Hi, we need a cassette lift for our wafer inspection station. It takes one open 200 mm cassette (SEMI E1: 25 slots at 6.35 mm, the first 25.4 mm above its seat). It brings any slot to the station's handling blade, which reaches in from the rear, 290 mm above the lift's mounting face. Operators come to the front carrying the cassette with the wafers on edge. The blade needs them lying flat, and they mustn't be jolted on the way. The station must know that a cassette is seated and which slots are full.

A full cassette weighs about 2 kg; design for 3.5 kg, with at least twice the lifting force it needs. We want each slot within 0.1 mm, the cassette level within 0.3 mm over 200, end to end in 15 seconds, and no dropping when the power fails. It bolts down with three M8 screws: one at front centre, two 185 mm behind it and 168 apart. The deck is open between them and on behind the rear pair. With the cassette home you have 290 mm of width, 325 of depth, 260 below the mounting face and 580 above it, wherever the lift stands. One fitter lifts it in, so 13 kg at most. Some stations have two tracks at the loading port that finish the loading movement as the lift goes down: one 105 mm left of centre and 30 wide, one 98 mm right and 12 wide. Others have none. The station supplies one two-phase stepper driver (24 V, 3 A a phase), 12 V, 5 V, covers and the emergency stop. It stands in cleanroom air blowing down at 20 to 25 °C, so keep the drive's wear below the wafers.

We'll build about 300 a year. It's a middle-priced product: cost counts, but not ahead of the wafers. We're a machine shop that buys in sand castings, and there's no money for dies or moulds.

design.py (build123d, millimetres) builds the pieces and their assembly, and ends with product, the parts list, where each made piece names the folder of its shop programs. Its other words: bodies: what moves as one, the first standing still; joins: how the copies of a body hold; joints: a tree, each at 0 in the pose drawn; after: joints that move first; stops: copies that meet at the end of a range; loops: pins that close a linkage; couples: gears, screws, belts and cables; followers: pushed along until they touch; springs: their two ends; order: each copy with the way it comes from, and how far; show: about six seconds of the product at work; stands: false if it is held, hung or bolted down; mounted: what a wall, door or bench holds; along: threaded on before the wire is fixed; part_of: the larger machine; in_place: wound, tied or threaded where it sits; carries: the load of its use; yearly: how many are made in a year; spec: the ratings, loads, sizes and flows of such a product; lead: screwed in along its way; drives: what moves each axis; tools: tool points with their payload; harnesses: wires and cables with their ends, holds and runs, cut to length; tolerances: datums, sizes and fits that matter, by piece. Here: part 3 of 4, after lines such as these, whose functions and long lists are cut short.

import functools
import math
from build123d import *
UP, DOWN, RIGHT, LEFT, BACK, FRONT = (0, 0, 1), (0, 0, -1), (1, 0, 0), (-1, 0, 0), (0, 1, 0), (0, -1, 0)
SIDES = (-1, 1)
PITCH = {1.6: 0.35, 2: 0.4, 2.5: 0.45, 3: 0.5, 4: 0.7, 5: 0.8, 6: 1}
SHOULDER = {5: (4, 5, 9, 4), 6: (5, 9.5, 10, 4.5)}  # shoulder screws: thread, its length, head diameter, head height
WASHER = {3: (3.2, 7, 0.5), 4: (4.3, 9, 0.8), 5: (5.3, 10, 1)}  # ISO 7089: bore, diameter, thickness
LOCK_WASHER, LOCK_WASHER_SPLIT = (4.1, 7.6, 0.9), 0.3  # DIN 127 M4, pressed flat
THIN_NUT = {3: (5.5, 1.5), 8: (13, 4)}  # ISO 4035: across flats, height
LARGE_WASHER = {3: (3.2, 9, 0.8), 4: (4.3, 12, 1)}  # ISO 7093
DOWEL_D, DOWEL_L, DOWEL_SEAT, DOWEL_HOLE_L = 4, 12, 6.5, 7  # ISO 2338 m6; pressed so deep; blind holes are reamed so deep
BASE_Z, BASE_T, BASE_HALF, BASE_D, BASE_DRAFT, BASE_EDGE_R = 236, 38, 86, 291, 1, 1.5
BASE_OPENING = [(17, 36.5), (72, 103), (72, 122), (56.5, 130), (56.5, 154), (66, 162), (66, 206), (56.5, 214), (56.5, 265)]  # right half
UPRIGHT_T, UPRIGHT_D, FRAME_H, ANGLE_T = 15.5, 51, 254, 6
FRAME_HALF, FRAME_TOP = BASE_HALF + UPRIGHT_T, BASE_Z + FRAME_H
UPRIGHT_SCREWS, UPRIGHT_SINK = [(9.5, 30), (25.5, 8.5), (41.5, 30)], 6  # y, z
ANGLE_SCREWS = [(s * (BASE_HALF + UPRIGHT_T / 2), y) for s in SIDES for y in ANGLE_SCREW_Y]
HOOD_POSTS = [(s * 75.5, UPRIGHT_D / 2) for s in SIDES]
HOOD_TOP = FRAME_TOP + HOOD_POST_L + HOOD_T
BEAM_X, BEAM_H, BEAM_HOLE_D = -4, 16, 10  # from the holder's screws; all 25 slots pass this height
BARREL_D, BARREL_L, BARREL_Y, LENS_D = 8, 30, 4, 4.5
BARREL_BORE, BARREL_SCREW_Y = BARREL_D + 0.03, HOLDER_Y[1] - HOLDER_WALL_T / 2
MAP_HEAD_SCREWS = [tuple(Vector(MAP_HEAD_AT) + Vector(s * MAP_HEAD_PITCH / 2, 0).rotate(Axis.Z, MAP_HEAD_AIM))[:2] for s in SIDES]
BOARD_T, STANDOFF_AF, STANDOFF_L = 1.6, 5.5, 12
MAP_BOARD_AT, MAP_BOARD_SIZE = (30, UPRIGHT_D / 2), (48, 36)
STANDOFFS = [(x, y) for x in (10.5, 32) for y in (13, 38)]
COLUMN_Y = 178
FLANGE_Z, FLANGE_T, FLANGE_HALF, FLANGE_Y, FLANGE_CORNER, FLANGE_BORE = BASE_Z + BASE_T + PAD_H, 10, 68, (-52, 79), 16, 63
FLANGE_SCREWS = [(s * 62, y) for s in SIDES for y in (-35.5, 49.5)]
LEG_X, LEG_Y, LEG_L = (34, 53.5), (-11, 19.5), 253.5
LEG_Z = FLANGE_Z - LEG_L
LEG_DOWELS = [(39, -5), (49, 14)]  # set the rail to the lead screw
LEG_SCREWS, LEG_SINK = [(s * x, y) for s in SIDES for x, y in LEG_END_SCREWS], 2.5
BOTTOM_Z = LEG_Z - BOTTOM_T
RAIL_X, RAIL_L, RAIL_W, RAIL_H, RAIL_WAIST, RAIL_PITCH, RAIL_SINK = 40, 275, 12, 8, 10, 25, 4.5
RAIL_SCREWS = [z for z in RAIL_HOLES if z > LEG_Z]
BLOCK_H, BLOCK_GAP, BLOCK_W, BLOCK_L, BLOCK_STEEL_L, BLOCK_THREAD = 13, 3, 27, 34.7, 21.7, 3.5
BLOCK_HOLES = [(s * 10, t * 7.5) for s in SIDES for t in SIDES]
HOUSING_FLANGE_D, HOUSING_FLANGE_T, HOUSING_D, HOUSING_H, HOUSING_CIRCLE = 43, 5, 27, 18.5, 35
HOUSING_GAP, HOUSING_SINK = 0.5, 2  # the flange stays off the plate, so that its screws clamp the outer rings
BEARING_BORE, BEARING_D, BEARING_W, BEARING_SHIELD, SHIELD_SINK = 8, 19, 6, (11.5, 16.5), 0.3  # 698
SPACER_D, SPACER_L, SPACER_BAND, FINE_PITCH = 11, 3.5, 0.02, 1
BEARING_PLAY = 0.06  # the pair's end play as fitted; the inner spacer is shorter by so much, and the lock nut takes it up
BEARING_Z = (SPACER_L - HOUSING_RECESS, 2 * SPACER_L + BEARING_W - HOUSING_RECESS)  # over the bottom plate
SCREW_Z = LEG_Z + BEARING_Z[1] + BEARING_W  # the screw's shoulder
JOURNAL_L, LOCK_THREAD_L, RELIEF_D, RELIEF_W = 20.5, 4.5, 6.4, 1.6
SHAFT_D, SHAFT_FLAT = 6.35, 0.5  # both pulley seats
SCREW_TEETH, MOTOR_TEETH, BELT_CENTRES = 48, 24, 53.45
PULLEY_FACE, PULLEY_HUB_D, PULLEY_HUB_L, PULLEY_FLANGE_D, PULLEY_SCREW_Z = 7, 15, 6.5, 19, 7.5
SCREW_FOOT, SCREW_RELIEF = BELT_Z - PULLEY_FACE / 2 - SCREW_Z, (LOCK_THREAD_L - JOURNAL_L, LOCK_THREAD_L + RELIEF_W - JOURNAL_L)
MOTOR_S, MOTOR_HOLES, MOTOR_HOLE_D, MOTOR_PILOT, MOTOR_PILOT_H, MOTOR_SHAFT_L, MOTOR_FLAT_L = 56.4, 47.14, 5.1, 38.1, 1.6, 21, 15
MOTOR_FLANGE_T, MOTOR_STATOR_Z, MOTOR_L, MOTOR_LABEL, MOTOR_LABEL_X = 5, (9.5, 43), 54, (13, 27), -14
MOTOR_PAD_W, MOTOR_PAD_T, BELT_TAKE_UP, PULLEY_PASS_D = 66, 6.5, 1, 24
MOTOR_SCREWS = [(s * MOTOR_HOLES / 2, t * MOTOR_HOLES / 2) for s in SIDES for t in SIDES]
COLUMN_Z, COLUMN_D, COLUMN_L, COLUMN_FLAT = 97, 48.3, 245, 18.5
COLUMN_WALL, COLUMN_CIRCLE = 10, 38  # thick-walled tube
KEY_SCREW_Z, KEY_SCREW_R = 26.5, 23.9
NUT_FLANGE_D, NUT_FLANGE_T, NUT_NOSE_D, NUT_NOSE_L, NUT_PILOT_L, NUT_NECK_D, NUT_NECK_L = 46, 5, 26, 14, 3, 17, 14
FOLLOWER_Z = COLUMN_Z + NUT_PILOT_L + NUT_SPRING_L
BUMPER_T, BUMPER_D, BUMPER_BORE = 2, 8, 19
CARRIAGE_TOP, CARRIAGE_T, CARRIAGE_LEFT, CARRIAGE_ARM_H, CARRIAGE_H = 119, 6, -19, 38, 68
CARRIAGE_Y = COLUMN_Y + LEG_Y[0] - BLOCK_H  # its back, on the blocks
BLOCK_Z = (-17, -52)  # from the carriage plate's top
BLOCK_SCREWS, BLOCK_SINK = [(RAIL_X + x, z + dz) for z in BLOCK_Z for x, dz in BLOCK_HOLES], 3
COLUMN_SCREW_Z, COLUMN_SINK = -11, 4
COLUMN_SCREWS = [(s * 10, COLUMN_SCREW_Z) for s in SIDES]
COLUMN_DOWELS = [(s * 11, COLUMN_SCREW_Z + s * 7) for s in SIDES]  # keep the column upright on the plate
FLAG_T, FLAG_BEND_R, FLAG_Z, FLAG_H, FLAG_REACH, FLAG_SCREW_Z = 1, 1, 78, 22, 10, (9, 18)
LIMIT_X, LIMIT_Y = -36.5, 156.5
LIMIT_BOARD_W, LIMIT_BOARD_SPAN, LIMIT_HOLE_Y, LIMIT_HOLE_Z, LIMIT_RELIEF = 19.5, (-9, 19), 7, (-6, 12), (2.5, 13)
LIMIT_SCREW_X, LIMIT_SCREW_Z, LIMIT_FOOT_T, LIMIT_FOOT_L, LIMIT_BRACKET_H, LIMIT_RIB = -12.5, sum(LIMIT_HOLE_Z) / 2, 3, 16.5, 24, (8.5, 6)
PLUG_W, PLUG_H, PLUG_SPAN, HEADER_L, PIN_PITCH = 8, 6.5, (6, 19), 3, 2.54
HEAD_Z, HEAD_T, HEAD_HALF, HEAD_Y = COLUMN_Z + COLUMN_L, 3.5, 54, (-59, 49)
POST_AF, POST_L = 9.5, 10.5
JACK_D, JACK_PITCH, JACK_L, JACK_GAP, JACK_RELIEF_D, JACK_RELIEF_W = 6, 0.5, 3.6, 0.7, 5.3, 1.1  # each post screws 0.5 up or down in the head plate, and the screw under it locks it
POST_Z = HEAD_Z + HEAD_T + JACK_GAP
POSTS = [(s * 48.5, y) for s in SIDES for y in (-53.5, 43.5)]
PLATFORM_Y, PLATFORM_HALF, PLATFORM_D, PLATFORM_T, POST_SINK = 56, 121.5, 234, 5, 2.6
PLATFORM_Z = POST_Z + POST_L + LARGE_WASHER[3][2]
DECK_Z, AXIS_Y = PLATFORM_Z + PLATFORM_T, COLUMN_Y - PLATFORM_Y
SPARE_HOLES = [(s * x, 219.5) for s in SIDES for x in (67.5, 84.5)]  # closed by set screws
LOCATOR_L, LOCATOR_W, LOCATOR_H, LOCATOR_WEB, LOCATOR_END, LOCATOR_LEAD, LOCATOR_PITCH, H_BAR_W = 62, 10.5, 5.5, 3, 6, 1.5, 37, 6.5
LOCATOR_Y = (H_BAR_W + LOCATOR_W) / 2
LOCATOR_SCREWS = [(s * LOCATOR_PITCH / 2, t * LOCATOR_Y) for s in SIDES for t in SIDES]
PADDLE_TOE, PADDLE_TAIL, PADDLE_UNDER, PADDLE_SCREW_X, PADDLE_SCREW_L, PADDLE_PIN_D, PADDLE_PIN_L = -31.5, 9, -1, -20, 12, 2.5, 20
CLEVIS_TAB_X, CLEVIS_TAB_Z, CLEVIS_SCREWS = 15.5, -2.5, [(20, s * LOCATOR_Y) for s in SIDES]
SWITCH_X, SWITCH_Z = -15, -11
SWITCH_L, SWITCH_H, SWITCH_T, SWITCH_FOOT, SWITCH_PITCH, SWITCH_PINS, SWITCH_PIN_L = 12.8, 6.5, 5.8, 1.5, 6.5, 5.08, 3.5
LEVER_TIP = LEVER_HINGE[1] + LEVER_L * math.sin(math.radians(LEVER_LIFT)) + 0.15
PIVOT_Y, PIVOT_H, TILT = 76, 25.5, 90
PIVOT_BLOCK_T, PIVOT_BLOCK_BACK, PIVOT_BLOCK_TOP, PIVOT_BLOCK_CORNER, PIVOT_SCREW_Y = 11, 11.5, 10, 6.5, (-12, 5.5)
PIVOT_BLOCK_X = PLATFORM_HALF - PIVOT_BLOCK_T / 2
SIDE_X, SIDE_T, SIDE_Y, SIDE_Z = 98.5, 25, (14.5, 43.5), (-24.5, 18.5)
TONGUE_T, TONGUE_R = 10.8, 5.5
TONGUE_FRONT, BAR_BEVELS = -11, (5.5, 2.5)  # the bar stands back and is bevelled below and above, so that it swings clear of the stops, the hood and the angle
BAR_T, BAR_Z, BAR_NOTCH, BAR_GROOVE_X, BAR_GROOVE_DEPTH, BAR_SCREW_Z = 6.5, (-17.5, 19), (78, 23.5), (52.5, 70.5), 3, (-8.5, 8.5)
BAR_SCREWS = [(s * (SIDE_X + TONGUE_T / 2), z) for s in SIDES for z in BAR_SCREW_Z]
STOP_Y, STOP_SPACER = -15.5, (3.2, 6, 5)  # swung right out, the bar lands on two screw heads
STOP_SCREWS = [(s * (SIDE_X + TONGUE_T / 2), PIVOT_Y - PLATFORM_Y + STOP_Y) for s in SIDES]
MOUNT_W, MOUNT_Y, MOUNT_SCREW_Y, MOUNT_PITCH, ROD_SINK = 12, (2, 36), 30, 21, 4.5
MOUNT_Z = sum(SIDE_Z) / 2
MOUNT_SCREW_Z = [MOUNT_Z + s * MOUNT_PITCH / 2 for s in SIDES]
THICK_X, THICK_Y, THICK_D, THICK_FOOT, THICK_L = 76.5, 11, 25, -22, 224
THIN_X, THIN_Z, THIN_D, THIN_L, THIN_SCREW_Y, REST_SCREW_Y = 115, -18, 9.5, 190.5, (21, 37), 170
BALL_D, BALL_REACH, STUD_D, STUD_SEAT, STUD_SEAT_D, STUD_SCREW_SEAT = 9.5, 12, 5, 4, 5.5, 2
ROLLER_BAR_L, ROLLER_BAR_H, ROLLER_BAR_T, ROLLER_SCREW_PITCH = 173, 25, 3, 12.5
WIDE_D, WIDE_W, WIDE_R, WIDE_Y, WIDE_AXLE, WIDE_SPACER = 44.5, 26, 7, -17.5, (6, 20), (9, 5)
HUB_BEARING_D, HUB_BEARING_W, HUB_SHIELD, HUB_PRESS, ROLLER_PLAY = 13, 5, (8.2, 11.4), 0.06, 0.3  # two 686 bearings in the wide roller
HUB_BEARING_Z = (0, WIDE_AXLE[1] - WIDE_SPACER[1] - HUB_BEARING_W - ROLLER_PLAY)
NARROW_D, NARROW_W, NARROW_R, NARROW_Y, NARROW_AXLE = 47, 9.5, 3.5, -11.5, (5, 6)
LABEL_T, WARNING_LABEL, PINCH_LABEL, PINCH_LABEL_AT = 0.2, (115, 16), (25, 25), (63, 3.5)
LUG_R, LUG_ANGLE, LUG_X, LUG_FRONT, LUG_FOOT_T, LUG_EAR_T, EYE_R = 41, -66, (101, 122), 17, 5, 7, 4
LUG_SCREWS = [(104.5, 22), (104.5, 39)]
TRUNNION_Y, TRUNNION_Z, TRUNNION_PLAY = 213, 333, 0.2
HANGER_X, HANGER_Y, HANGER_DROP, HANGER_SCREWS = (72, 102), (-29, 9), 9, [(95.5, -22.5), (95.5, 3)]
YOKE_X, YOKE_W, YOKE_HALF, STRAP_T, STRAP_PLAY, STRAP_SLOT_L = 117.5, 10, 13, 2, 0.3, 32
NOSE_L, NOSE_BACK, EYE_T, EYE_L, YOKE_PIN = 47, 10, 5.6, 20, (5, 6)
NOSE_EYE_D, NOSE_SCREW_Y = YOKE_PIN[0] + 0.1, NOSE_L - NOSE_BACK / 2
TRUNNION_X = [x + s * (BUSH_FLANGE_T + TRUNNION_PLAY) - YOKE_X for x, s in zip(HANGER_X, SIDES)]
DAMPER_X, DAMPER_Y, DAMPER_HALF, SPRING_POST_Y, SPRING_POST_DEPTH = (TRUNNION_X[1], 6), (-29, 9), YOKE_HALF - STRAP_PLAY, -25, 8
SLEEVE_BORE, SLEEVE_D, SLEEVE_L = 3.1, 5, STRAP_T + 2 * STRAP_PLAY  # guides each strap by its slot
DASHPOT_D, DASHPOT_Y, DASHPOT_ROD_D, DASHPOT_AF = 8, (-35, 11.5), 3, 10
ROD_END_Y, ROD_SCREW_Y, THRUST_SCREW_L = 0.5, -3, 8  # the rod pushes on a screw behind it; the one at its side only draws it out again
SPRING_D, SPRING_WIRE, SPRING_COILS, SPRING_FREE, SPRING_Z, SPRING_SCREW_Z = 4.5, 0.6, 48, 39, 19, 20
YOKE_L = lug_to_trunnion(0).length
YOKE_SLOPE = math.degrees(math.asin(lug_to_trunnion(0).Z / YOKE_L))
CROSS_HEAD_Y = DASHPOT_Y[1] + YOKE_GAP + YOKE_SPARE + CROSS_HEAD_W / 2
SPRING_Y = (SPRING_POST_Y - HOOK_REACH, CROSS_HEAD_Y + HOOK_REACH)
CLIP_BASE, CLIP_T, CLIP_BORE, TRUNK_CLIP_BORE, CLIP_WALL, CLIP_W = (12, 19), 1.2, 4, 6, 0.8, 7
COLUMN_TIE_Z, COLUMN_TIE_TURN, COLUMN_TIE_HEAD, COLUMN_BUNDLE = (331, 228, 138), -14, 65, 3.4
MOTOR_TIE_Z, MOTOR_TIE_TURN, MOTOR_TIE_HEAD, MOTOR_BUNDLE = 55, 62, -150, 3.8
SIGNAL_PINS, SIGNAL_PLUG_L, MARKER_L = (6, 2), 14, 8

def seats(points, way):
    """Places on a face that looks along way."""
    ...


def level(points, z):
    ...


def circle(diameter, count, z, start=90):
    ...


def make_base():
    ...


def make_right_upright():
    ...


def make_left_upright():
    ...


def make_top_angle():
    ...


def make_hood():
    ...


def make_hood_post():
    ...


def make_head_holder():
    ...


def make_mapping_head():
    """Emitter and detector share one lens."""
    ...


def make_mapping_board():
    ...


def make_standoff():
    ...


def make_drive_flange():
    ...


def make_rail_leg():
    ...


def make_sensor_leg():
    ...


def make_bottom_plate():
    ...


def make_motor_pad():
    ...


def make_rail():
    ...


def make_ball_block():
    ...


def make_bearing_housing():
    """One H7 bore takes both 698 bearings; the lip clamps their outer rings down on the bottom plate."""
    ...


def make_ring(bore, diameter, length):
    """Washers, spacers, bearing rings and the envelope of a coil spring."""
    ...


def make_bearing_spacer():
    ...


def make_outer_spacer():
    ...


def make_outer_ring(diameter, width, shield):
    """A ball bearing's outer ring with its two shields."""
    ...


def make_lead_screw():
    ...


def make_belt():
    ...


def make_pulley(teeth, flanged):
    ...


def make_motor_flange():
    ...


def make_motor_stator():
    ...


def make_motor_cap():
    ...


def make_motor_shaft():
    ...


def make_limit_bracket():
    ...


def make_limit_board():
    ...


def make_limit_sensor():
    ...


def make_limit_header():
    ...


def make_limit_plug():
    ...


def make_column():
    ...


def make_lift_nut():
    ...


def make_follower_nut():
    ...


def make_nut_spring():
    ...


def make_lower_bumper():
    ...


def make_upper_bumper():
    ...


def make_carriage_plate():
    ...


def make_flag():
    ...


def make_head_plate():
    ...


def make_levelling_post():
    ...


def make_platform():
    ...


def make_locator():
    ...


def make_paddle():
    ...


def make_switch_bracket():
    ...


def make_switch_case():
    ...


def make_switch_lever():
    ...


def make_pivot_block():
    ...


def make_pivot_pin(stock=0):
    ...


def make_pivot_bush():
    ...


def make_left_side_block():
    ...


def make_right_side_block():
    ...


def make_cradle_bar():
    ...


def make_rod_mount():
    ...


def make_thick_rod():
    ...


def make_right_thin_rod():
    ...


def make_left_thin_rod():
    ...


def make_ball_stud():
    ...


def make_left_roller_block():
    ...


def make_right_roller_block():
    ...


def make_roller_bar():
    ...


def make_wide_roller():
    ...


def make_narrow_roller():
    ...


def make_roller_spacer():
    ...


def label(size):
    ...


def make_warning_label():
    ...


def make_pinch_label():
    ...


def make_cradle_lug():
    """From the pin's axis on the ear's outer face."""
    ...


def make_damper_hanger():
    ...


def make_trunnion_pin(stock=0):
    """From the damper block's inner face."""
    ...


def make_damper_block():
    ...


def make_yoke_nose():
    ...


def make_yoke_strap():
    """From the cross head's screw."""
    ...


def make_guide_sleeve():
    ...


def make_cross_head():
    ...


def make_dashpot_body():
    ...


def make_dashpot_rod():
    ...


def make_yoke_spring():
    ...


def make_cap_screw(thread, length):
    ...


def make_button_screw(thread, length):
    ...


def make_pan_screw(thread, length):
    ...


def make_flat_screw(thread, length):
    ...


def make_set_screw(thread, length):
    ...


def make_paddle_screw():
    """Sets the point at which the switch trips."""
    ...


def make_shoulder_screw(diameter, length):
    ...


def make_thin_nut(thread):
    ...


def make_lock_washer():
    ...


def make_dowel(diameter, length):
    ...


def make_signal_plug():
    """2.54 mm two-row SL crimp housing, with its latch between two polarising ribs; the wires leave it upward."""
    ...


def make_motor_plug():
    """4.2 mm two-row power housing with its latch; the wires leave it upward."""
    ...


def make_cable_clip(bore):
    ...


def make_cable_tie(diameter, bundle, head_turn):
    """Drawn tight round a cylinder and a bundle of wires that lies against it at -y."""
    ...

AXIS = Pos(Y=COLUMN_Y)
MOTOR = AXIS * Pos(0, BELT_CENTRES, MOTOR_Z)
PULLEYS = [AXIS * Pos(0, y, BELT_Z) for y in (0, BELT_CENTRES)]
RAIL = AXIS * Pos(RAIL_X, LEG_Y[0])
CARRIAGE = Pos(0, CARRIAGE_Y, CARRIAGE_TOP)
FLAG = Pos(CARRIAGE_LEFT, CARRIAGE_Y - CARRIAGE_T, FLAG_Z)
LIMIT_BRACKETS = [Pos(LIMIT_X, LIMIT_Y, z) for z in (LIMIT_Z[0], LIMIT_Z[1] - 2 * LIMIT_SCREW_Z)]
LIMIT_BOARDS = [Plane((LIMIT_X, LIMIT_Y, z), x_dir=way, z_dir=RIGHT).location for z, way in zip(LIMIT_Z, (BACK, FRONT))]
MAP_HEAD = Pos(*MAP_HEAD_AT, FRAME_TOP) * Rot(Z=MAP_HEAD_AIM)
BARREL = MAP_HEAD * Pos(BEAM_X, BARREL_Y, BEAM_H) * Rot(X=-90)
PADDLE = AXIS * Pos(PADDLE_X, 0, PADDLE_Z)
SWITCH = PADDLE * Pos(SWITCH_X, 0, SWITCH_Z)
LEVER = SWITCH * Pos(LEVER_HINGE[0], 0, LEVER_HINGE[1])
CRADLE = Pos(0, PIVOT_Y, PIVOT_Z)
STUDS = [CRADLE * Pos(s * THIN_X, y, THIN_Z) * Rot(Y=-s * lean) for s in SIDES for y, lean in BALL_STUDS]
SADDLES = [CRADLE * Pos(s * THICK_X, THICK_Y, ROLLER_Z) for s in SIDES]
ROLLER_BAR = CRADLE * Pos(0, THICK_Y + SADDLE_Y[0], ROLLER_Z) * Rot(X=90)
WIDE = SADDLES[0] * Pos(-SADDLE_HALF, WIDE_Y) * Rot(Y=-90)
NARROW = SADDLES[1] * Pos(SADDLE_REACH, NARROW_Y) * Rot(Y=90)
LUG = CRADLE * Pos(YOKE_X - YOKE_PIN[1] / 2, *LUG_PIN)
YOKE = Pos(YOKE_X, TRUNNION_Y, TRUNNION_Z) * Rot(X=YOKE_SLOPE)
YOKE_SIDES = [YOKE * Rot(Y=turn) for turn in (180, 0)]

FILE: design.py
RIB = [Vector(-x, y, FLANGE_Z) for x, y in BASE_OPENING[:2]]
RIB_WAY = (RIB[1] - RIB[0]).normalized()
RIB_FACE = RIB_WAY.cross(Vector(UP)).rotate(Axis((0, 0, 0), RIB_WAY), -BASE_DRAFT)
CLIPS = {name: Plane(at, x_dir=Vector(along).cross(Vector(face)), z_dir=face) for name, at, face, along in [
    ("upright top", (BASE_HALF, 30, BASE_Z + 206), LEFT, UP),
    ("upright foot", (BASE_HALF, 24, BASE_Z + 81), LEFT, UP),
    ("base rib", RIB[0] + RIB_WAY * 38 + RIB_WAY.cross(RIB_FACE) * 32, RIB_FACE, RIB_WAY),
    ("leg foot", (-LEG_X[1], COLUMN_Y, 65), LEFT, UP),
    ("plate edge", (-LEG_X[1], COLUMN_Y, LEG_Z), LEFT, UP),
    ("plate underside", (-40, COLUMN_Y - 27, BOTTOM_Z), DOWN, RIGHT),
    ("carriage", (-9, CARRIAGE_Y - CARRIAGE_T, CARRIAGE_TOP - 32), FRONT, RIGHT),
    ("head plate", (-35, COLUMN_Y - 32, HEAD_Z), DOWN, RIGHT)]}
TRUNK_CLIP = Plane((-LEG_X[1], COLUMN_Y, BASE_Z + 15), x_dir=FRONT, z_dir=LEFT)
SIGNAL_PLUG = Plane((-43, 215, 138), x_dir=RIGHT, z_dir=Vector(UP).rotate(Axis.X, -30))
MOTOR_PLUG = Plane((-20, 209, 153), x_dir=DOWN, z_dir=RIGHT)
COLUMN_TIES = [AXIS * Pos(Z=z) * Rot(Z=COLUMN_TIE_TURN) for z in COLUMN_TIE_Z]
MOTOR_TIE = AXIS * Pos(0, BELT_CENTRES, MOTOR_TIE_Z) * Rot(Z=MOTOR_TIE_TURN)


def outward(x, points):
    """Places on the two faces at -x and +x that look away from the middle (toward it, if x is negative), left first."""
    return [place for s in SIDES for place in seats([(s * abs(x), y, z) for y, z in points], (s * x, 0, 0))]


PIVOT_SEATS = seats([(s * PIVOT_BLOCK_X, PIVOT_Y + y, PLATFORM_Z) for s in SIDES for y in PIVOT_SCREW_Y], DOWN)
MOUNT_SEATS = [CRADLE * place for place in outward(MOUNT_W - SIDE_X, [(MOUNT_SCREW_Y, z) for z in MOUNT_SCREW_Z])]

if __name__ == "__main__":
    washer3, washer4, lock_washer = make_ring(*WASHER[3]), make_ring(*WASHER[4]), make_lock_washer()
    clip, ball_stud, post, dowel = make_cable_clip(CLIP_BORE), make_ball_stud(), make_levelling_post(), make_dowel(DOWEL_D, DOWEL_L)
    assembly = Compound(children=[
        Pos(Z=BASE_Z) * make_base(),  # Base-1
        Pos(-BASE_HALF, 0, BASE_Z) * make_left_upright(),  # Left upright-1
        Pos(BASE_HALF, 0, BASE_Z) * make_right_upright(),  # Right upright-1
        *[Pos(Z=BASE_Z) * p * make_cap_screw(6, 20) for p in outward(FRAME_HALF - UPRIGHT_SINK, UPRIGHT_SCREWS)],  # Upright screw
        Pos(Z=FRAME_TOP) * make_top_angle(),  # Top angle-1
        *[Pos(x, y, FRAME_TOP) * make_button_screw(4, 16) for x, y in ANGLE_SCREWS],  # Angle screw
        *[Pos(x, y, FRAME_TOP) * make_hood_post() for x, y in HOOD_POSTS],  # Hood post
        *[p * make_pan_screw(3, 12) for p in seats(level(HOOD_POSTS, FRAME_TOP - ANGLE_T), DOWN)],  # Hood post screw
        Pos(Z=HOOD_TOP) * make_hood(),  # Hood-1
        *[Pos(x, y, HOOD_TOP) * make_pan_screw(3, 8) for x, y in HOOD_POSTS],  # Hood screw
        MAP_HEAD * make_head_holder(),  # Head holder-1
        BARREL * make_mapping_head(),  # Mapping head-1
        MAP_HEAD * Pos(BEAM_X, BARREL_SCREW_Y, BEAM_H + BARREL_D / 2 + 4) * make_set_screw(3, 4),  # Head set screw-1
        *[Pos(x, y, FRAME_TOP) * make_standoff() for x, y in STANDOFFS],  # Standoff
        *[p * make_cap_screw(3, 10) for p in seats(level(MAP_HEAD_SCREWS + STANDOFFS, FRAME_TOP - ANGLE_T), DOWN)],  # Mapping screw
        Pos(*MAP_BOARD_AT, FRAME_TOP + STANDOFF_L) * make_mapping_board(),  # Mapping board-1
        *[Pos(x, y, FRAME_TOP + STANDOFF_L + BOARD_T) * make_pan_screw(3, 6) for x, y in STANDOFFS],  # Mapping board screw

        AXIS * Pos(Z=FLANGE_Z) * make_drive_flange(),  # Drive flange-1
        *[AXIS * Pos(x, y, FLANGE_Z + FLANGE_T) * make_cap_screw(5, 20) for x, y in FLANGE_SCREWS],  # Flange screw
        AXIS * Pos(-LEG_X[0], LEG_Y[0], LEG_Z) * make_sensor_leg(),  # Sensor leg-1
        AXIS * Pos(LEG_X[0], LEG_Y[0], LEG_Z) * make_rail_leg(),  # Rail leg-1
        *[AXIS * Pos(x, y, FLANGE_Z + FLANGE_T - LEG_SINK) * make_cap_screw(4, 16) for x, y in LEG_SCREWS],  # Upper leg screw
        AXIS * Pos(Z=BOTTOM_Z) * make_bottom_plate(),  # Bottom plate-1
        *[AXIS * Pos(x, y, LEG_Z - DOWEL_SEAT) * dowel for x, y in LEG_DOWELS],  # Leg dowel
        *[AXIS * p * make_cap_screw(4, 20) for p in seats(level(LEG_SCREWS, BOTTOM_Z), DOWN)],  # Lower leg screw
        RAIL * make_rail(),  # Rail-1
        *[RAIL * p * make_cap_screw(3, 10) for p in seats([(0, RAIL_SINK - RAIL_H, z) for z in RAIL_SCREWS], FRONT)],  # Rail screw
        *[RAIL * Pos(Z=CARRIAGE_TOP + z) * make_ball_block() for z in BLOCK_Z],  # Ball block
        AXIS * Pos(Z=LEG_Z) * make_bearing_housing(),  # Bearing housing-1
        *[AXIS * Pos(p) * make_cap_screw(3, 10) for p in circle(HOUSING_CIRCLE, 3, LEG_Z + HOUSING_FLANGE_T - HOUSING_SINK)],  # Housing screw
        *[AXIS * Pos(Z=LEG_Z + z) * make_outer_ring(BEARING_D, BEARING_W, BEARING_SHIELD) for z in BEARING_Z],  # Bearing outer ring
        *[AXIS * Pos(Z=LEG_Z + z) * make_ring(BEARING_BORE, BEARING_SHIELD[0], BEARING_W) for z in (BEARING_Z[0] + BEARING_PLAY, BEARING_Z[1])],  # Bearing inner ring
        *[AXIS * Pos(Z=LEG_Z + z - SPACER_L) * make_outer_spacer() for z in BEARING_Z],  # Outer spacer
        AXIS * Pos(Z=LEG_Z + BEARING_Z[1] - SPACER_L + BEARING_PLAY) * make_bearing_spacer(),  # Bearing spacer-1
        AXIS * Pos(Z=SCREW_Z) * make_lead_screw(),  # Lead screw-1
        AXIS * Pos(Z=LEG_Z + BEARING_Z[0] + BEARING_PLAY - THIN_NUT[BEARING_BORE][1]) * make_thin_nut(BEARING_BORE),  # Lock nut-1
        PULLEYS[0] * make_pulley(SCREW_TEETH, False),  # Screw pulley-1
        PULLEYS[1] * make_pulley(MOTOR_TEETH, True),  # Motor pulley-1
        *[p * Pos(0, SHAFT_FLAT - SHAFT_D / 2 - 4, PULLEY_SCREW_Z) * Rot(X=90) * make_set_screw(3, 4) for p in PULLEYS],  # Pulley set screw
        PULLEYS[0] * make_belt(),  # Belt-1
        MOTOR * Pos(Z=-MOTOR_PAD_T) * make_motor_pad(),  # Motor pad-1
        MOTOR * make_motor_flange(),  # Motor flange-1
        MOTOR * make_motor_stator(),  # Motor stator-1
        MOTOR * make_motor_cap(),  # Motor cap-1
        MOTOR * Pos(MOTOR_LABEL_X, 0, MOTOR_L) * label(MOTOR_LABEL),  # Motor label-1
        MOTOR * make_motor_shaft(),  # Motor shaft-1
        *[MOTOR * Pos(x, y, MOTOR_FLANGE_T) * washer4 for x, y in MOTOR_SCREWS],  # Motor washer
        *[MOTOR * Pos(x, y, MOTOR_FLANGE_T + WASHER[4][2]) * make_cap_screw(4, 20) for x, y in MOTOR_SCREWS],  # Motor screw
        Pos(RAIL_X, CARRIAGE_Y - CARRIAGE_T / 2 - 1, FLANGE_Z) * make_upper_bumper(),  # Upper bumper-1

        *[p * make_limit_bracket() for p in LIMIT_BRACKETS],  # Limit bracket
        *[p * Pos(LIMIT_SCREW_X, COLUMN_Y + LEG_Y[0] - LIMIT_Y - LIMIT_FOOT_T, LIMIT_SCREW_Z) * Rot(X=90) * make_pan_screw(3, 8) for p in LIMIT_BRACKETS],  # Limit bracket screw
        *[p * make_limit_board() for p in LIMIT_BOARDS],  # Limit board
        *[p * Pos(BOARD_T, LIMIT_HOLE_Y, z) * Rot(Y=90) * make_cap_screw(2, 6) for p in LIMIT_BRACKETS for z in LIMIT_HOLE_Z],  # Limit board screw
        *[p * Pos(Z=BOARD_T) * make_limit_sensor() for p in LIMIT_BOARDS],  # Limit sensor
        *[p * Pos(Y=PLUG_SPAN[0]) * make_limit_header() for p in LIMIT_BOARDS],  # Limit header
        *[p * Pos(Y=PLUG_SPAN[0]) * make_limit_plug() for p in LIMIT_BOARDS],  # Limit plug

        AXIS * Pos(Z=COLUMN_Z) * make_column(),  # Column-1
        AXIS * Pos(Z=COLUMN_Z) * make_lift_nut(),  # Lift nut-1
        *[AXIS * p * washer3 for p in seats(circle(COLUMN_CIRCLE, 3, COLUMN_Z - NUT_FLANGE_T), DOWN)],  # Nut washer
        *[AXIS * p * make_cap_screw(3, 12) for p in seats(circle(COLUMN_CIRCLE, 3, COLUMN_Z - NUT_FLANGE_T - WASHER[3][2]), DOWN)],  # Nut screw
        AXIS * Pos(Z=COLUMN_Z + NUT_PILOT_L) * make_nut_spring(),  # Nut spring-1
        AXIS * Pos(Z=FOLLOWER_Z) * make_follower_nut(),  # Follower nut-1
        AXIS * Pos(0, -KEY_SCREW_R, COLUMN_Z + KEY_SCREW_Z) * Rot(X=90) * make_flat_screw(3, 12),  # Key screw-1
        AXIS * Pos(Z=COLUMN_Z - NUT_NOSE_L - BUMPER_T) * make_lower_bumper(),  # Lower bumper-1
        CARRIAGE * make_carriage_plate(),  # Carriage plate-1
        *[AXIS * p * dowel for p in seats([(x, -COLUMN_FLAT - DOWEL_SEAT, CARRIAGE_TOP + z) for x, z in COLUMN_DOWELS], BACK)],  # Column dowel
        *[CARRIAGE * Pos(x, BLOCK_SINK - CARRIAGE_T, z) * Rot(X=90) * make_cap_screw(3, 6) for x, z in BLOCK_SCREWS],  # Block screw
        *[CARRIAGE * Pos(x, COLUMN_SINK - CARRIAGE_T, z) * Rot(X=90) * make_cap_screw(4, 16) for x, z in COLUMN_SCREWS],  # Column screw
        FLAG * make_flag(),  # Flag-1
        *[FLAG * Pos(-FLAG_T, CARRIAGE_T / 2, z) * Rot(Y=-90) * make_pan_screw(2.5, 5) for z in FLAG_SCREW_Z],  # Flag screw

        AXIS * Pos(Z=HEAD_Z) * make_head_plate(),  # Head plate-1
        *[AXIS * Pos(p) * make_flat_screw(3, 10) for p in circle(COLUMN_CIRCLE, 6, HEAD_Z + HEAD_T)],  # Head plate screw
        *[AXIS * Pos(x, y, POST_Z) * post for x, y in POSTS],  # Levelling post
        *[AXIS * p * make_ring(*LARGE_WASHER[3]) for p in seats(level(POSTS, HEAD_Z), DOWN)],  # Post washer
        *[AXIS * p * make_pan_screw(3, 8) for p in seats(level(POSTS, HEAD_Z - LARGE_WASHER[3][2]), DOWN)],  # Post screw
        *[AXIS * Pos(x, y, POST_Z + POST_L) * make_ring(*LARGE_WASHER[3]) for x, y in POSTS],  # Levelling shim
        Pos(0, PLATFORM_Y, PLATFORM_Z) * make_platform(),  # Platform-1
        *[AXIS * Pos(x, y, DECK_Z - POST_SINK) * make_pan_screw(3, 8) for x, y in POSTS],  # Platform screw
        *[AXIS * Rot(Z=turn) * Pos(0, LOCATOR_Y, DECK_Z) * make_locator() for turn in (0, 180)],  # Locator
        *[AXIS * Pos(x, y, DECK_Z + LOCATOR_WEB) * make_pan_screw(3, 8) for x, y in LOCATOR_SCREWS],  # Locator screw
        *[Pos(x, PLATFORM_Y + y, DECK_Z) * make_set_screw(4, PLATFORM_T) for x, y in SPARE_HOLES],  # Blanking screw
        *[Pos(x, PLATFORM_Y + y, DECK_Z) * make_ring(*STOP_SPACER) for x, y in STOP_SCREWS],  # Stop spacer

        *[Pos(x, PLATFORM_Y + y, DECK_Z + STOP_SPACER[2]) * make_cap_screw(3, 10) for x, y in STOP_SCREWS],  # Stop screw
        PADDLE * make_switch_bracket(),  # Switch bracket-1
        *[PADDLE * p * make_pan_screw(3, 10) for p in seats(level(CLEVIS_SCREWS, CLEVIS_TAB_Z), DOWN)],  # Switch bracket screw
        PADDLE * make_paddle(),  # Paddle-1
        PADDLE * Pos(Y=PADDLE_PIN_L / 2) * Rot(X=90) * make_dowel(PADDLE_PIN_D, PADDLE_PIN_L),  # Paddle pin-1
        PADDLE * Pos(PADDLE_SCREW_X, 0, SWITCH_Z + LEVER_TIP + PADDLE_SCREW_L) * make_paddle_screw(),  # Paddle screw-1
        SWITCH * make_switch_case(),  # Switch case-1
        LEVER * make_switch_lever(),  # Switch lever-1
        *[SWITCH * Pos(s * SWITCH_PITCH / 2, -SWITCH_T / 2) * Rot(X=90) * make_cap_screw(1.6, 10) for s in SIDES],  # Switch screw
        *[CRADLE * Pos(X=s * PIVOT_BLOCK_X) * make_pivot_block() for s in SIDES],  # Pivot block
        *[p * washer4 for p in PIVOT_SEATS],  # Pivot block washer
        *[p * Pos(Z=WASHER[4][2]) * lock_washer for p in PIVOT_SEATS],  # Pivot block lock washer
        *[p * Pos(Z=WASHER[4][2] + LOCK_WASHER[2]) * make_cap_screw(4, 16) for p in PIVOT_SEATS],  # Pivot block screw
        *[CRADLE * p * make_pivot_pin() for p in outward(PLATFORM_HALF, [(0, 0)])],  # Pivot pin

        *[CRADLE * p * make_pivot_bush() for p in outward(SIDE_X + TONGUE_T, [(0, 0)])],  # Pivot bush
        CRADLE * Pos(X=-SIDE_X) * make_left_side_block(),  # Left side block-1
        CRADLE * Pos(X=SIDE_X) * make_right_side_block(),  # Right side block-1
        CRADLE * Pos(Y=TONGUE_FRONT) * make_cradle_bar(),  # Cradle bar-1
        *[CRADLE * Pos(x, TONGUE_FRONT - BAR_T, z) * Rot(X=90) * make_flat_screw(3, 12) for x, z in BAR_SCREWS],  # Cradle bar screw
        CRADLE * Pos(PINCH_LABEL_AT[0], TONGUE_FRONT - BAR_T, PINCH_LABEL_AT[1]) * Rot(X=90) * make_pinch_label(),  # Pinch label-1
        *[CRADLE * Pos(s * SIDE_X, 0, MOUNT_Z) * Rot(Y=90 - s * 90) * make_rod_mount() for s in SIDES],  # Rod mount
        *[p * washer4 for p in MOUNT_SEATS],  # Rod mount washer
        *[p * Pos(Z=WASHER[4][2]) * lock_washer for p in MOUNT_SEATS],  # Rod mount lock washer
        *[p * Pos(Z=WASHER[4][2] + LOCK_WASHER[2]) * make_button_screw(4, 20) for p in MOUNT_SEATS],  # Rod mount screw
        *[CRADLE * Pos(s * THICK_X, THICK_Y, THICK_FOOT) * Rot(Z=90 - s * 90) * make_thick_rod() for s in SIDES],  # Thick rod
        *[CRADLE * p * make_cap_screw(4, 16) for p in outward(SIDE_X - ROD_SINK, [(THICK_Y, z) for z in MOUNT_SCREW_Z])],  # Thick rod screw
        CRADLE * Pos(-THIN_X, SIDE_Y[0], THIN_Z) * make_left_thin_rod(),  # Left thin rod-1
        CRADLE * Pos(THIN_X, SIDE_Y[0], THIN_Z) * make_right_thin_rod(),  # Right thin rod-1
        *[CRADLE * p * make_flat_screw(4, 12) for p in outward(SIDE_X + SIDE_T, [(y, THIN_Z) for y in THIN_SCREW_Y])],  # Thin rod screw
        *[p * Pos(Z=STUD_SEAT) * ball_stud for p in STUDS],  # Ball stud
        *[p * Pos(Z=-STUD_SCREW_SEAT) * Rot(X=180) * make_cap_screw(2.5, 10) for p in STUDS],  # Ball stud screw
        *[CRADLE * Pos(s * THIN_X, REST_SCREW_Y, 12 - PIVOT_H) * make_set_screw(4, 12) for s in SIDES],  # Rest screw
        SADDLES[0] * make_left_roller_block(),  # Left roller block-1
        SADDLES[1] * make_right_roller_block(),  # Right roller block-1
        ROLLER_BAR * make_roller_bar(),  # Roller bar-1
        *[ROLLER_BAR * Pos(s * THICK_X, t * ROLLER_SCREW_PITCH / 2, ROLLER_BAR_T) * make_button_screw(4, 25) for s in SIDES for t in SIDES],  # Roller bar screw
        ROLLER_BAR * Pos(0, 2, ROLLER_BAR_T) * make_warning_label(),  # Warning label-1
        WIDE * make_roller_spacer(),  # Roller spacer-1
        WIDE * Pos(Z=WIDE_SPACER[1]) * make_wide_roller(),  # Wide roller-1
        *[WIDE * Pos(Z=WIDE_SPACER[1] + z) * make_outer_ring(HUB_BEARING_D, HUB_BEARING_W, HUB_SHIELD) for z in HUB_BEARING_Z],  # Roller bearing outer ring
        *[WIDE * Pos(Z=WIDE_SPACER[1] + z) * make_ring(WIDE_AXLE[0], HUB_SHIELD[0], HUB_BEARING_W) for z in HUB_BEARING_Z],  # Roller bearing inner ring
        WIDE * make_shoulder_screw(*WIDE_AXLE),  # Wide roller axle-1
        NARROW * make_ring(*WASHER[5]),  # Roller washer-1
        NARROW * Pos(Z=WASHER[5][2]) * make_narrow_roller(),  # Narrow roller-1
        NARROW * make_shoulder_screw(*NARROW_AXLE),  # Narrow roller axle-1

        LUG * make_cradle_lug(),  # Cradle lug-1
        *[CRADLE * p * make_cap_screw(3, 12) for p in seats(level(LUG_SCREWS, SIDE_Z[0] - LUG_FOOT_T), DOWN)],  # Lug screw
        LUG * Rot(Y=90) * make_shoulder_screw(*YOKE_PIN),  # Yoke pin-1
        Pos(HANGER_X[0], TRUNNION_Y, TRUNNION_Z) * make_damper_hanger(),  # Damper hanger-1
        *[Pos(x, TRUNNION_Y + y, DECK_Z) * make_flat_screw(4, 16) for x, y in HANGER_SCREWS],  # Hanger screw
        *[Pos(x, TRUNNION_Y, TRUNNION_Z) * Rot(Y=s * 90) * make_pivot_bush() for x, s in zip(HANGER_X, SIDES)],  # Trunnion bush
        YOKE * make_damper_block(),  # Damper block-1
        YOKE * Pos(X=TRUNNION_X[1]) * Rot(Y=90) * make_trunnion_pin(),  # Trunnion pin-1
        YOKE * Pos(X=TRUNNION_X[0]) * Rot(Y=-90) * make_ring(*LARGE_WASHER[4]),  # Trunnion washer-1
        YOKE * Pos(X=TRUNNION_X[0] - LARGE_WASHER[4][2]) * Rot(Y=-90) * make_cap_screw(4, 10),  # Trunnion screw-1
        YOKE * Rot(X=-90) * make_dashpot_body(),  # Dashpot body-1
        YOKE * Rot(X=-90) * make_dashpot_rod(),  # Dashpot rod-1
        YOKE * Pos(Y=DAMPER_Y[0]) * Rot(X=90) * make_thin_nut(DASHPOT_D),  # Dashpot nut-1
        YOKE * Pos(Y=-YOKE_L) * make_yoke_nose(),  # Yoke nose-1
        *[p * Pos(0, CROSS_HEAD_Y, YOKE_HALF) * make_yoke_strap() for p in YOKE_SIDES],  # Yoke strap
        *[p * Pos(0, NOSE_SCREW_Y - YOKE_L, YOKE_HALF + STRAP_T) * make_pan_screw(3, 8) for p in YOKE_SIDES],  # Strap screw
        *[p * Pos(0, SPRING_POST_Y, DAMPER_HALF) * make_guide_sleeve() for p in YOKE_SIDES],  # Guide sleeve
        YOKE * Pos(Y=CROSS_HEAD_Y) * make_cross_head(),  # Cross head-1
        YOKE * Pos(DASHPOT_ROD_D / 2 + 4, CROSS_HEAD_Y + ROD_SCREW_Y) * Rot(Y=90) * make_set_screw(3, 4),  # Dashpot set screw-1
        YOKE * Pos(Y=CROSS_HEAD_Y + ROD_END_Y + THRUST_SCREW_L) * Rot(X=-90) * make_set_screw(4, THRUST_SCREW_L),  # Thrust screw-1
        *[p * Pos(0, CROSS_HEAD_Y, SPRING_SCREW_Z) * make_pan_screw(3, 12) for p in YOKE_SIDES],  # Cross head screw
        *[p * Pos(0, CROSS_HEAD_Y, YOKE_HALF + STRAP_T) * make_thin_nut(3) for p in YOKE_SIDES],  # Cross head nut
        *[p * Pos(0, SPRING_POST_Y, SPRING_SCREW_Z) * make_pan_screw(3, 14) for p in YOKE_SIDES],  # Spring screw
        *[p * Pos(0, SPRING_POST_Y, DAMPER_HALF + SLEEVE_L) * make_thin_nut(3) for p in YOKE_SIDES],  # Spring screw nut
        *[YOKE * Pos(0, SPRING_Y[0], s * SPRING_Z) * Rot(X=-90) * make_yoke_spring() for s in SIDES],  # Yoke spring

        *[plane.location * clip for plane in CLIPS.values()],  # Cable clip
        TRUNK_CLIP.location * make_cable_clip(TRUNK_CLIP_BORE),  # Trunk clip-1
        *[p * make_cable_tie(COLUMN_D, COLUMN_BUNDLE, COLUMN_TIE_HEAD) for p in COLUMN_TIES],  # Column tie
        MOTOR_TIE * make_cable_tie(MOTOR_S, MOTOR_BUNDLE, MOTOR_TIE_HEAD),  # Motor tie-1
        SIGNAL_PLUG.location * make_signal_plug(),  # Signal plug-1
        MOTOR_PLUG.location * make_motor_plug(),  # Motor plug-1
    ])


# ---- The product

def point(place, x=0, y=0, z=0):
    return [round(v, 3) for v in (place * Pos(x, y, z)).position]


def thread(diameter, pitch, start, end, male=False):
    return {"male": male, "d": diameter, "pitch": pitch, "from": start, "to": end}


def made(material, finish, *names, **more):
    return {name: {"folder": name.lower().replace(" ", "_"), "material": material, "finish": finish, **more} for name in names}


def standard(size, *names, finish="stainless steel"):
    return {name: {"bought": size, "finish": finish} for name in names}


def bought(name, what, material, finish, grams, **more):
    return {name: {"bought": what, "material": material, "finish": finish, "grams": grams, **more}}


def shoulder_screw(name, size, grams):
    metric, length = SHOULDER[size[0]][:2]
    return bought(name, f"shoulder screw {size[0]} x {size[1]}, M{metric}, stainless", "stainless steel 303", "stainless steel", grams, threads=[thread(metric, PITCH[metric], (0, 0, 0), (0, 0, -length), True)])


COUNTS = {
    2: ["Hood post", "Hood post screw", "Hood screw", "Ball block", "Bearing outer ring", "Bearing inner ring", "Outer spacer", "Limit bracket", "Limit bracket screw", "Limit plug", "Column screw",
        "Flag screw", "Locator", "Stop screw", "Switch bracket screw", "Switch screw", "Pivot block", "Pivot pin", "Pivot bush", "Rod mount", "Thick rod", "Rest screw", "Lug screw", "Hanger screw", "Yoke strap",
        "Strap screw", "Guide sleeve", "Cross head screw", "Cross head nut", "Spring screw", "Spring screw nut", "Yoke spring", "Roller bearing outer ring", "Roller bearing inner ring",
        "Leg dowel", "Column dowel", "Stop spacer", "Trunnion bush"],
    3: ["Housing screw", "Nut washer", "Nut screw", "Column tie"],
    4: ["Angle screw", "Standoff", "Mapping board screw", "Flange screw", "Upper leg screw", "Lower leg screw", "Motor washer", "Motor screw", "Levelling post", "Post screw", "Levelling shim", "Platform screw",
        "Locator screw", "Pivot block washer", "Pivot block lock washer", "Pivot block screw", "Cradle bar screw", "Rod mount washer", "Rod mount lock washer", "Rod mount screw",
        "Thick rod screw", "Thin rod screw", "Roller bar screw", "Post washer", "Blanking screw"],
    6: ["Mapping screw", "Head plate screw", "Ball stud", "Ball stud screw"],
    8: ["Block screw"],
    10: ["Rail screw"]}


def copies(*names):
    """All copies of the pieces named; a name with its number, or a group, stands for itself."""
    count = {name: n for n, pieces in COUNTS.items() for name in pieces}
    return [copy for name in names for copy in ([name] if name[0] == "@" or name[-1].isdigit() else [f"{name}-{k + 1}" for k in range(count.get(name, 1))])]


def half(name, k, each):
    """The copies on one side (k = 0: left or lower, 1: right or upper) of a piece that has each of them a side."""
    return [f"{name}-{k * each + n + 1}" for n in range(each)]


def first(*names):
    return {"put": copies(*names)}


def put(way, travel, *names):
    return {"put": copies(*names), "from": [round(v, 5) for v in way], "travel": travel}


def from_both_sides(*steps):
    """The same steps under the yoke and over it."""
    return [put(YOKE_UP * s, 15, *(f"{name}-{k + 1}" for name in names)) for k, s in enumerate(SIDES) for names in steps]


def group(name, *steps):
    return {"group": name, "steps": list(steps)}


def hinge(name, on, moves, at, axis, **more):
    return {"name": name, "type": "hinge", "on": on, "moves": moves, "at": at, "axis": axis, **more}


def clipped(*names):
    return {name: {"by": f"Cable clip-{k + 1}", "at": point(plane.location, z=CLIP_T + CLIP_BORE / 2), "along": list(plane.y_dir)} for k, (name, plane) in enumerate(CLIPS.items()) if name in names}


def tied(copy, place, diameter, bundle):
    return {"by": copy, "at": point(place, y=-(diameter + bundle) / 2), "along": UP}


def hanging(copy, plane, kind):
    return {"on": copy, "drawn": copy, "by": kind, "at": point(plane.location), "out": list(plane.z_dir), "row": list(plane.x_dir)}


def marker(name, at, along):
    """Both ends of the marker sleeve on the branch of that name."""
    return {f"{name} {end}": {"at": list(Vector(at) + Vector(along).normalized() * s * MARKER_L / 2), "along": along} for end, s in zip(("in", "out"), SIDES)}


def marked(name):
    return {"via": [f"{name} in", MARKER_L, f"{name} out"], "cover": "white shrink", "dressed": True}


def twisted(*via):
    return {"via": list(via), "cover": "twisted", "dressed": True}


def sleeved(*via):
    return {"via": list(via), "cover": "white sleeve", "dressed": True}


def wrapped(*via):
    return {"via": list(via), "cover": "white spiral"}


ALUMINIUM, STAINLESS, ACETAL, BLACK = "aluminium 6061-T6", "stainless steel 303", "acetal (POM)", "black anodised"
STEPPER = "round NEMA 23 stepper motor 56 x 54, D shaft 6.35, 0.7 N m, 2.8 A, 1.4 mH, 24 V 40 W"
GUIDE = "profile rail and carriage miniature 12, standard, 275 long, 2.84 kN"
MICROSWITCH = "snap-action switch 12.8 x 6.5 x 5.8 with sprung lever, solder pins, 30 V 0.1 A"
DASHPOT = "miniature hydraulic dashpot M8 x 1 with hexagon collar, stroke 20"
CONNECTOR = "2.54 mm 3-way polarised right-angle header with insulation-displacement plug"
SPLIT_RING = "spring lock washer M4, DIN 127 B, 4.1 x 7.6 x 0.9"
BLACK_WASHER = "large washer ISO 7093 M3, black"
BUSH = "flanged plain bush 8 x 10 x 10, flange 15, plastic"
OUT, IN = (LEFT, RIGHT), (RIGHT, LEFT)
YOKE_ALONG, YOKE_UP = Vector(BACK).rotate(Axis.X, YOKE_SLOPE), Vector(UP).rotate(Axis.X, YOKE_SLOPE)
CASSETTE_SEAT, PAYLOAD_KG, LIFT_THRUST, STALL_THRUST = [0, COLUMN_Y, DECK_Z], 4, 260, 550
TRUNK_X = -LEG_X[1] - CLIP_T - TRUNK_CLIP_BORE / 2
INLINE_PAIR, PAIR_PITCH = [TRUNK_X, COLUMN_Y + 5, 117], 1.6

product = {
    "name": "200 mm wafer cassette indexer lift",
    "yearly": 300,
    "part_of": "wafer inspection station",
    "stands": False,
    "mounted": ["Base-1"],
    "pieces": {
        **made("aluminium A356", "#26272a paint", "Base"),
        **made(ALUMINIUM, BLACK, "Left upright", "Right upright", "Top angle", "Hood", "Head holder", "Drive flange", "Sensor leg", "Rail leg", "Bottom plate", "Bearing housing", "Motor pad",
               "Limit bracket", "Column", "Carriage plate", "Platform", "Switch bracket", "Pivot block", "Left side block", "Right side block", "Cradle bar", "Rod mount",
               "Left roller block", "Right roller block", "Roller bar", "Cradle lug", "Damper hanger", "Cross head", "Yoke nose"),
        **made(ALUMINIUM, BLACK, "Head plate", threads=[thread(JACK_D, JACK_PITCH, (x, y, HEAD_T), (x, y, 0)) for x, y in POSTS]),
        **made(ALUMINIUM, BLACK, "Damper block", threads=[thread(DASHPOT_D, FINE_PITCH, (0, DAMPER_Y[1], 0), (0, DAMPER_Y[0], 0)),
               *(thread(3, PITCH[3], (0, SPRING_POST_Y, s * DAMPER_HALF), (0, SPRING_POST_Y, s * (DAMPER_HALF - SPRING_POST_DEPTH))) for s in SIDES)]),
        **made(ALUMINIUM, "aluminium", "Hood post"),
        **made("aluminium 5052-H32", BLACK, "Flag", "Yoke strap"),
        **made(STAINLESS, "polished stainless steel", "Thick rod", "Left thin rod", "Right thin rod", "Ball stud"),
        **made(STAINLESS, "stainless steel", "Bearing spacer", "Outer spacer", "Pivot pin", "Trunnion pin"),
        **made(STAINLESS, "stainless steel", "Levelling post", threads=[thread(JACK_D, JACK_PITCH, (0, 0, -JACK_RELIEF_W), (0, 0, -JACK_L), True), thread(3, PITCH[3], (0, 0, POST_L), (0, 0, -JACK_L))]),
        **made(STAINLESS, "stainless steel", "Lead screw", threads=[thread(BEARING_BORE, FINE_PITCH, (0, 0, SCREW_RELIEF[0]), (0, 0, -JOURNAL_L), True)]),
        **made(ACETAL, "dark grey plastic", "Lift nut", "Follower nut"),
        **made(ACETAL, "black plastic", "Locator", "Narrow roller"),
        **made(ACETAL, "#3c3e40 plastic", "Wide roller"),
        **made(ACETAL, "white plastic", "Paddle"),
        **made("brass C360", "brass", "Roller spacer", "Guide sleeve"),
        **made("stainless steel 304", "stainless steel", "Nut spring", "Yoke spring"),
        **made("rubber PU", "black rubber", "Lower bumper"),
        **made("FR4", "green plastic", "Limit board", "Mapping board"),
        **made("PET", "white plastic", "Warning label"),
        **made("PET", "#d9822b plastic", "Pinch label"),
        **standard("ISO4762 M1.6x10", "Switch screw"),
        **standard("ISO4762 M2x6", "Limit board screw"),
        **standard("ISO4762 M2.5x10", "Ball stud screw"),
        **standard("ISO4762 M3x6", "Block screw"),
        **standard("ISO4762 M3x10", "Mapping screw"),
        **standard("ISO4762 M3x10", "Rail screw", "Housing screw", "Stop screw", finish="blackened steel"),
        **standard("ISO4762 M3x12", "Nut screw", "Lug screw"),
        **standard("ISO4762 M4x10", "Trunnion screw"),
        **standard("ISO4762 M4x16", "Upper leg screw", "Column screw", "Pivot block screw", "Thick rod screw"),
        **standard("ISO4762 M4x20", "Lower leg screw", "Motor screw"),
        **standard("ISO4762 M5x20", "Flange screw"),
        **standard("ISO4762 M6x20", "Upright screw"),
        **standard("ISO7380 M4x16", "Angle screw"),
        **standard("ISO7380 M4x20", "Rod mount screw"),
        **standard("ISO7380 M4x25", "Roller bar screw"),
        **standard("ISO7045 M2.5x5", "Flag screw"),
        **standard("ISO7045 M3x6", "Mapping board screw"),
        **standard("ISO7045 M3x8", "Hood screw", "Limit bracket screw", "Post screw", "Platform screw", "Locator screw"),
        **standard("ISO7045 M3x8", "Strap screw", finish="blackened steel"),
        **standard("ISO7045 M3x10", "Switch bracket screw"),
        **standard("ISO7045 M3x12", "Hood post screw", "Cross head screw"),
        **standard("ISO7045 M3x14", "Spring screw"),
        **standard("ISO10642 M3x10", "Head plate screw"),
        **standard("ISO10642 M3x12", "Key screw", "Cradle bar screw"),
        **standard("ISO10642 M4x12", "Thin rod screw"),
        **standard("ISO10642 M4x16", "Hanger screw"),
        **standard("ISO4026 M3x4", "Pulley set screw", "Dashpot set screw", "Head set screw"),
        **standard("ISO4026 M4x5", "Blanking screw"),
        **standard("ISO4026 M4x8", "Thrust screw"),
        **standard("ISO4026 M4x12", "Rest screw"),
        **standard("ISO4035 M3", "Cross head nut", "Spring screw nut"),
        **standard("ISO4035 M8x1", "Lock nut"),
        **standard("ISO4035 M8x1", "Dashpot nut", finish="blackened steel"),
        **standard("ISO7089 M3", "Nut washer"),
        **standard("ISO7089 M4", "Motor washer", "Pivot block washer", "Rod mount washer"),
        **standard("ISO7089 M5", "Roller washer"),
        **standard("ISO2338 2.5x20", "Paddle pin"),
        **standard("ISO2338 4x12", "Leg dowel", "Column dowel"),
        **standard("BEARING 698", "Bearing outer ring", "Bearing inner ring"),
        **standard("BEARING 686", "Roller bearing outer ring", "Roller bearing inner ring"),
        "Upper bumper": {"bought": "FOOT 8x2"},
        **shoulder_screw("Wide roller axle", WIDE_AXLE, 8),
        **shoulder_screw("Narrow roller axle", NARROW_AXLE, 3.5),
        **shoulder_screw("Yoke pin", YOKE_PIN, 3.5),
        **bought("Paddle screw", "nylon grub screw M3 x 12, cross recess", "pa66", "white plastic", 0.1, threads=[thread(3, PITCH[3], (0, 0, 0), (0, 0, -PADDLE_SCREW_L), True)]),
        **bought("Levelling shim", BLACK_WASHER, "stainless steel 304", "blackened steel", 0.35),
        **bought("Post washer", BLACK_WASHER, "stainless steel 304", "blackened steel", 0.35),
        **bought("Stop spacer", "aluminium round spacer M3 x 5, plain, outside 6", ALUMINIUM, BLACK, 0.3),
        **bought("Pivot block lock washer", SPLIT_RING, "stainless spring steel 301", "stainless steel", 0.2),
        **bought("Rod mount lock washer", SPLIT_RING, "stainless spring steel 301", "stainless steel", 0.2),
        **bought("Trunnion washer", "large washer ISO 7093 M4", "stainless steel 304", "stainless steel", 0.8),
        **bought("Standoff", "brass board pillar M3 x 12, tapped through, 5.5 across flats", "brass", "brass", 2.1, threads=[thread(3, PITCH[3], (0, 0, z), (0, 0, STANDOFF_L / 2)) for z in (0, STANDOFF_L)]),
        **bought("Pivot bush", BUSH, "filled pa6 with solid lubricant", "dark grey plastic", 0.55),
        **bought("Trunnion bush", BUSH, "filled pa6 with solid lubricant", "dark grey plastic", 0.55),
        **bought("Rail", GUIDE, "bearing steel", "ground steel", 179),
        **bought("Ball block", GUIDE, "bearing steel", "ground steel", 34, threads=[thread(3, PITCH[3], (x, -BLOCK_H, z), (x, BLOCK_THREAD - BLOCK_H, z)) for x, z in BLOCK_HOLES]),
        **bought("Motor flange", STEPPER, "die-cast aluminium", "aluminium", 60),
        **bought("Motor stator", STEPPER, "laminated steel", "black paint", 470),
        **bought("Motor cap", STEPPER, "die-cast aluminium", "aluminium", 50),
        **bought("Motor label", STEPPER, "PET", "white plastic", 0.1),
        **bought("Motor shaft", STEPPER, STAINLESS, "ground steel", 7),
        **bought("Screw pulley", "timing pulley GT2, 48 teeth, 6 mm belt, bore 6.35, no flanges", ALUMINIUM, "aluminium", 15, threads=[thread(3, PITCH[3], (0, -PULLEY_HUB_D / 2, PULLEY_SCREW_Z), (0, -SHAFT_D / 2, PULLEY_SCREW_Z))]),
        **bought("Motor pulley", "timing pulley GT2, 24 teeth, 6 mm belt, bore 6.35", ALUMINIUM, "aluminium", 6, threads=[thread(3, PITCH[3], (0, -PULLEY_HUB_D / 2, PULLEY_SCREW_Z), (0, -SHAFT_D / 2, PULLEY_SCREW_Z))]),
        **bought("Belt", "urethane timing belt round-tooth 2 mm, 6 wide, endless, 180 long, 90 teeth", "rubber PU", "#b8683a plastic", 1.4, flexible=True),
        **bought("Switch case", MICROSWITCH, "pbt", "black plastic", 0.6),
        **bought("Switch lever", MICROSWITCH, "stainless steel 301", "stainless steel", 0.1),
        **bought("Dashpot body", DASHPOT, STAINLESS, "blackened steel", 10, threads=[thread(DASHPOT_D, FINE_PITCH, (0, 0, DAMPER_Y[1]), (0, 0, DASHPOT_Y[0]), True)]),
        **bought("Dashpot rod", DASHPOT, STAINLESS, "chrome", 2),
        **bought("Limit sensor", "slotted optical switch ITR9608-F, 5 mm gap, 5 V 20 mA", "pc", "black plastic", 0.8),
        **bought("Limit header", CONNECTOR, "pa66", "white plastic", 0.3),
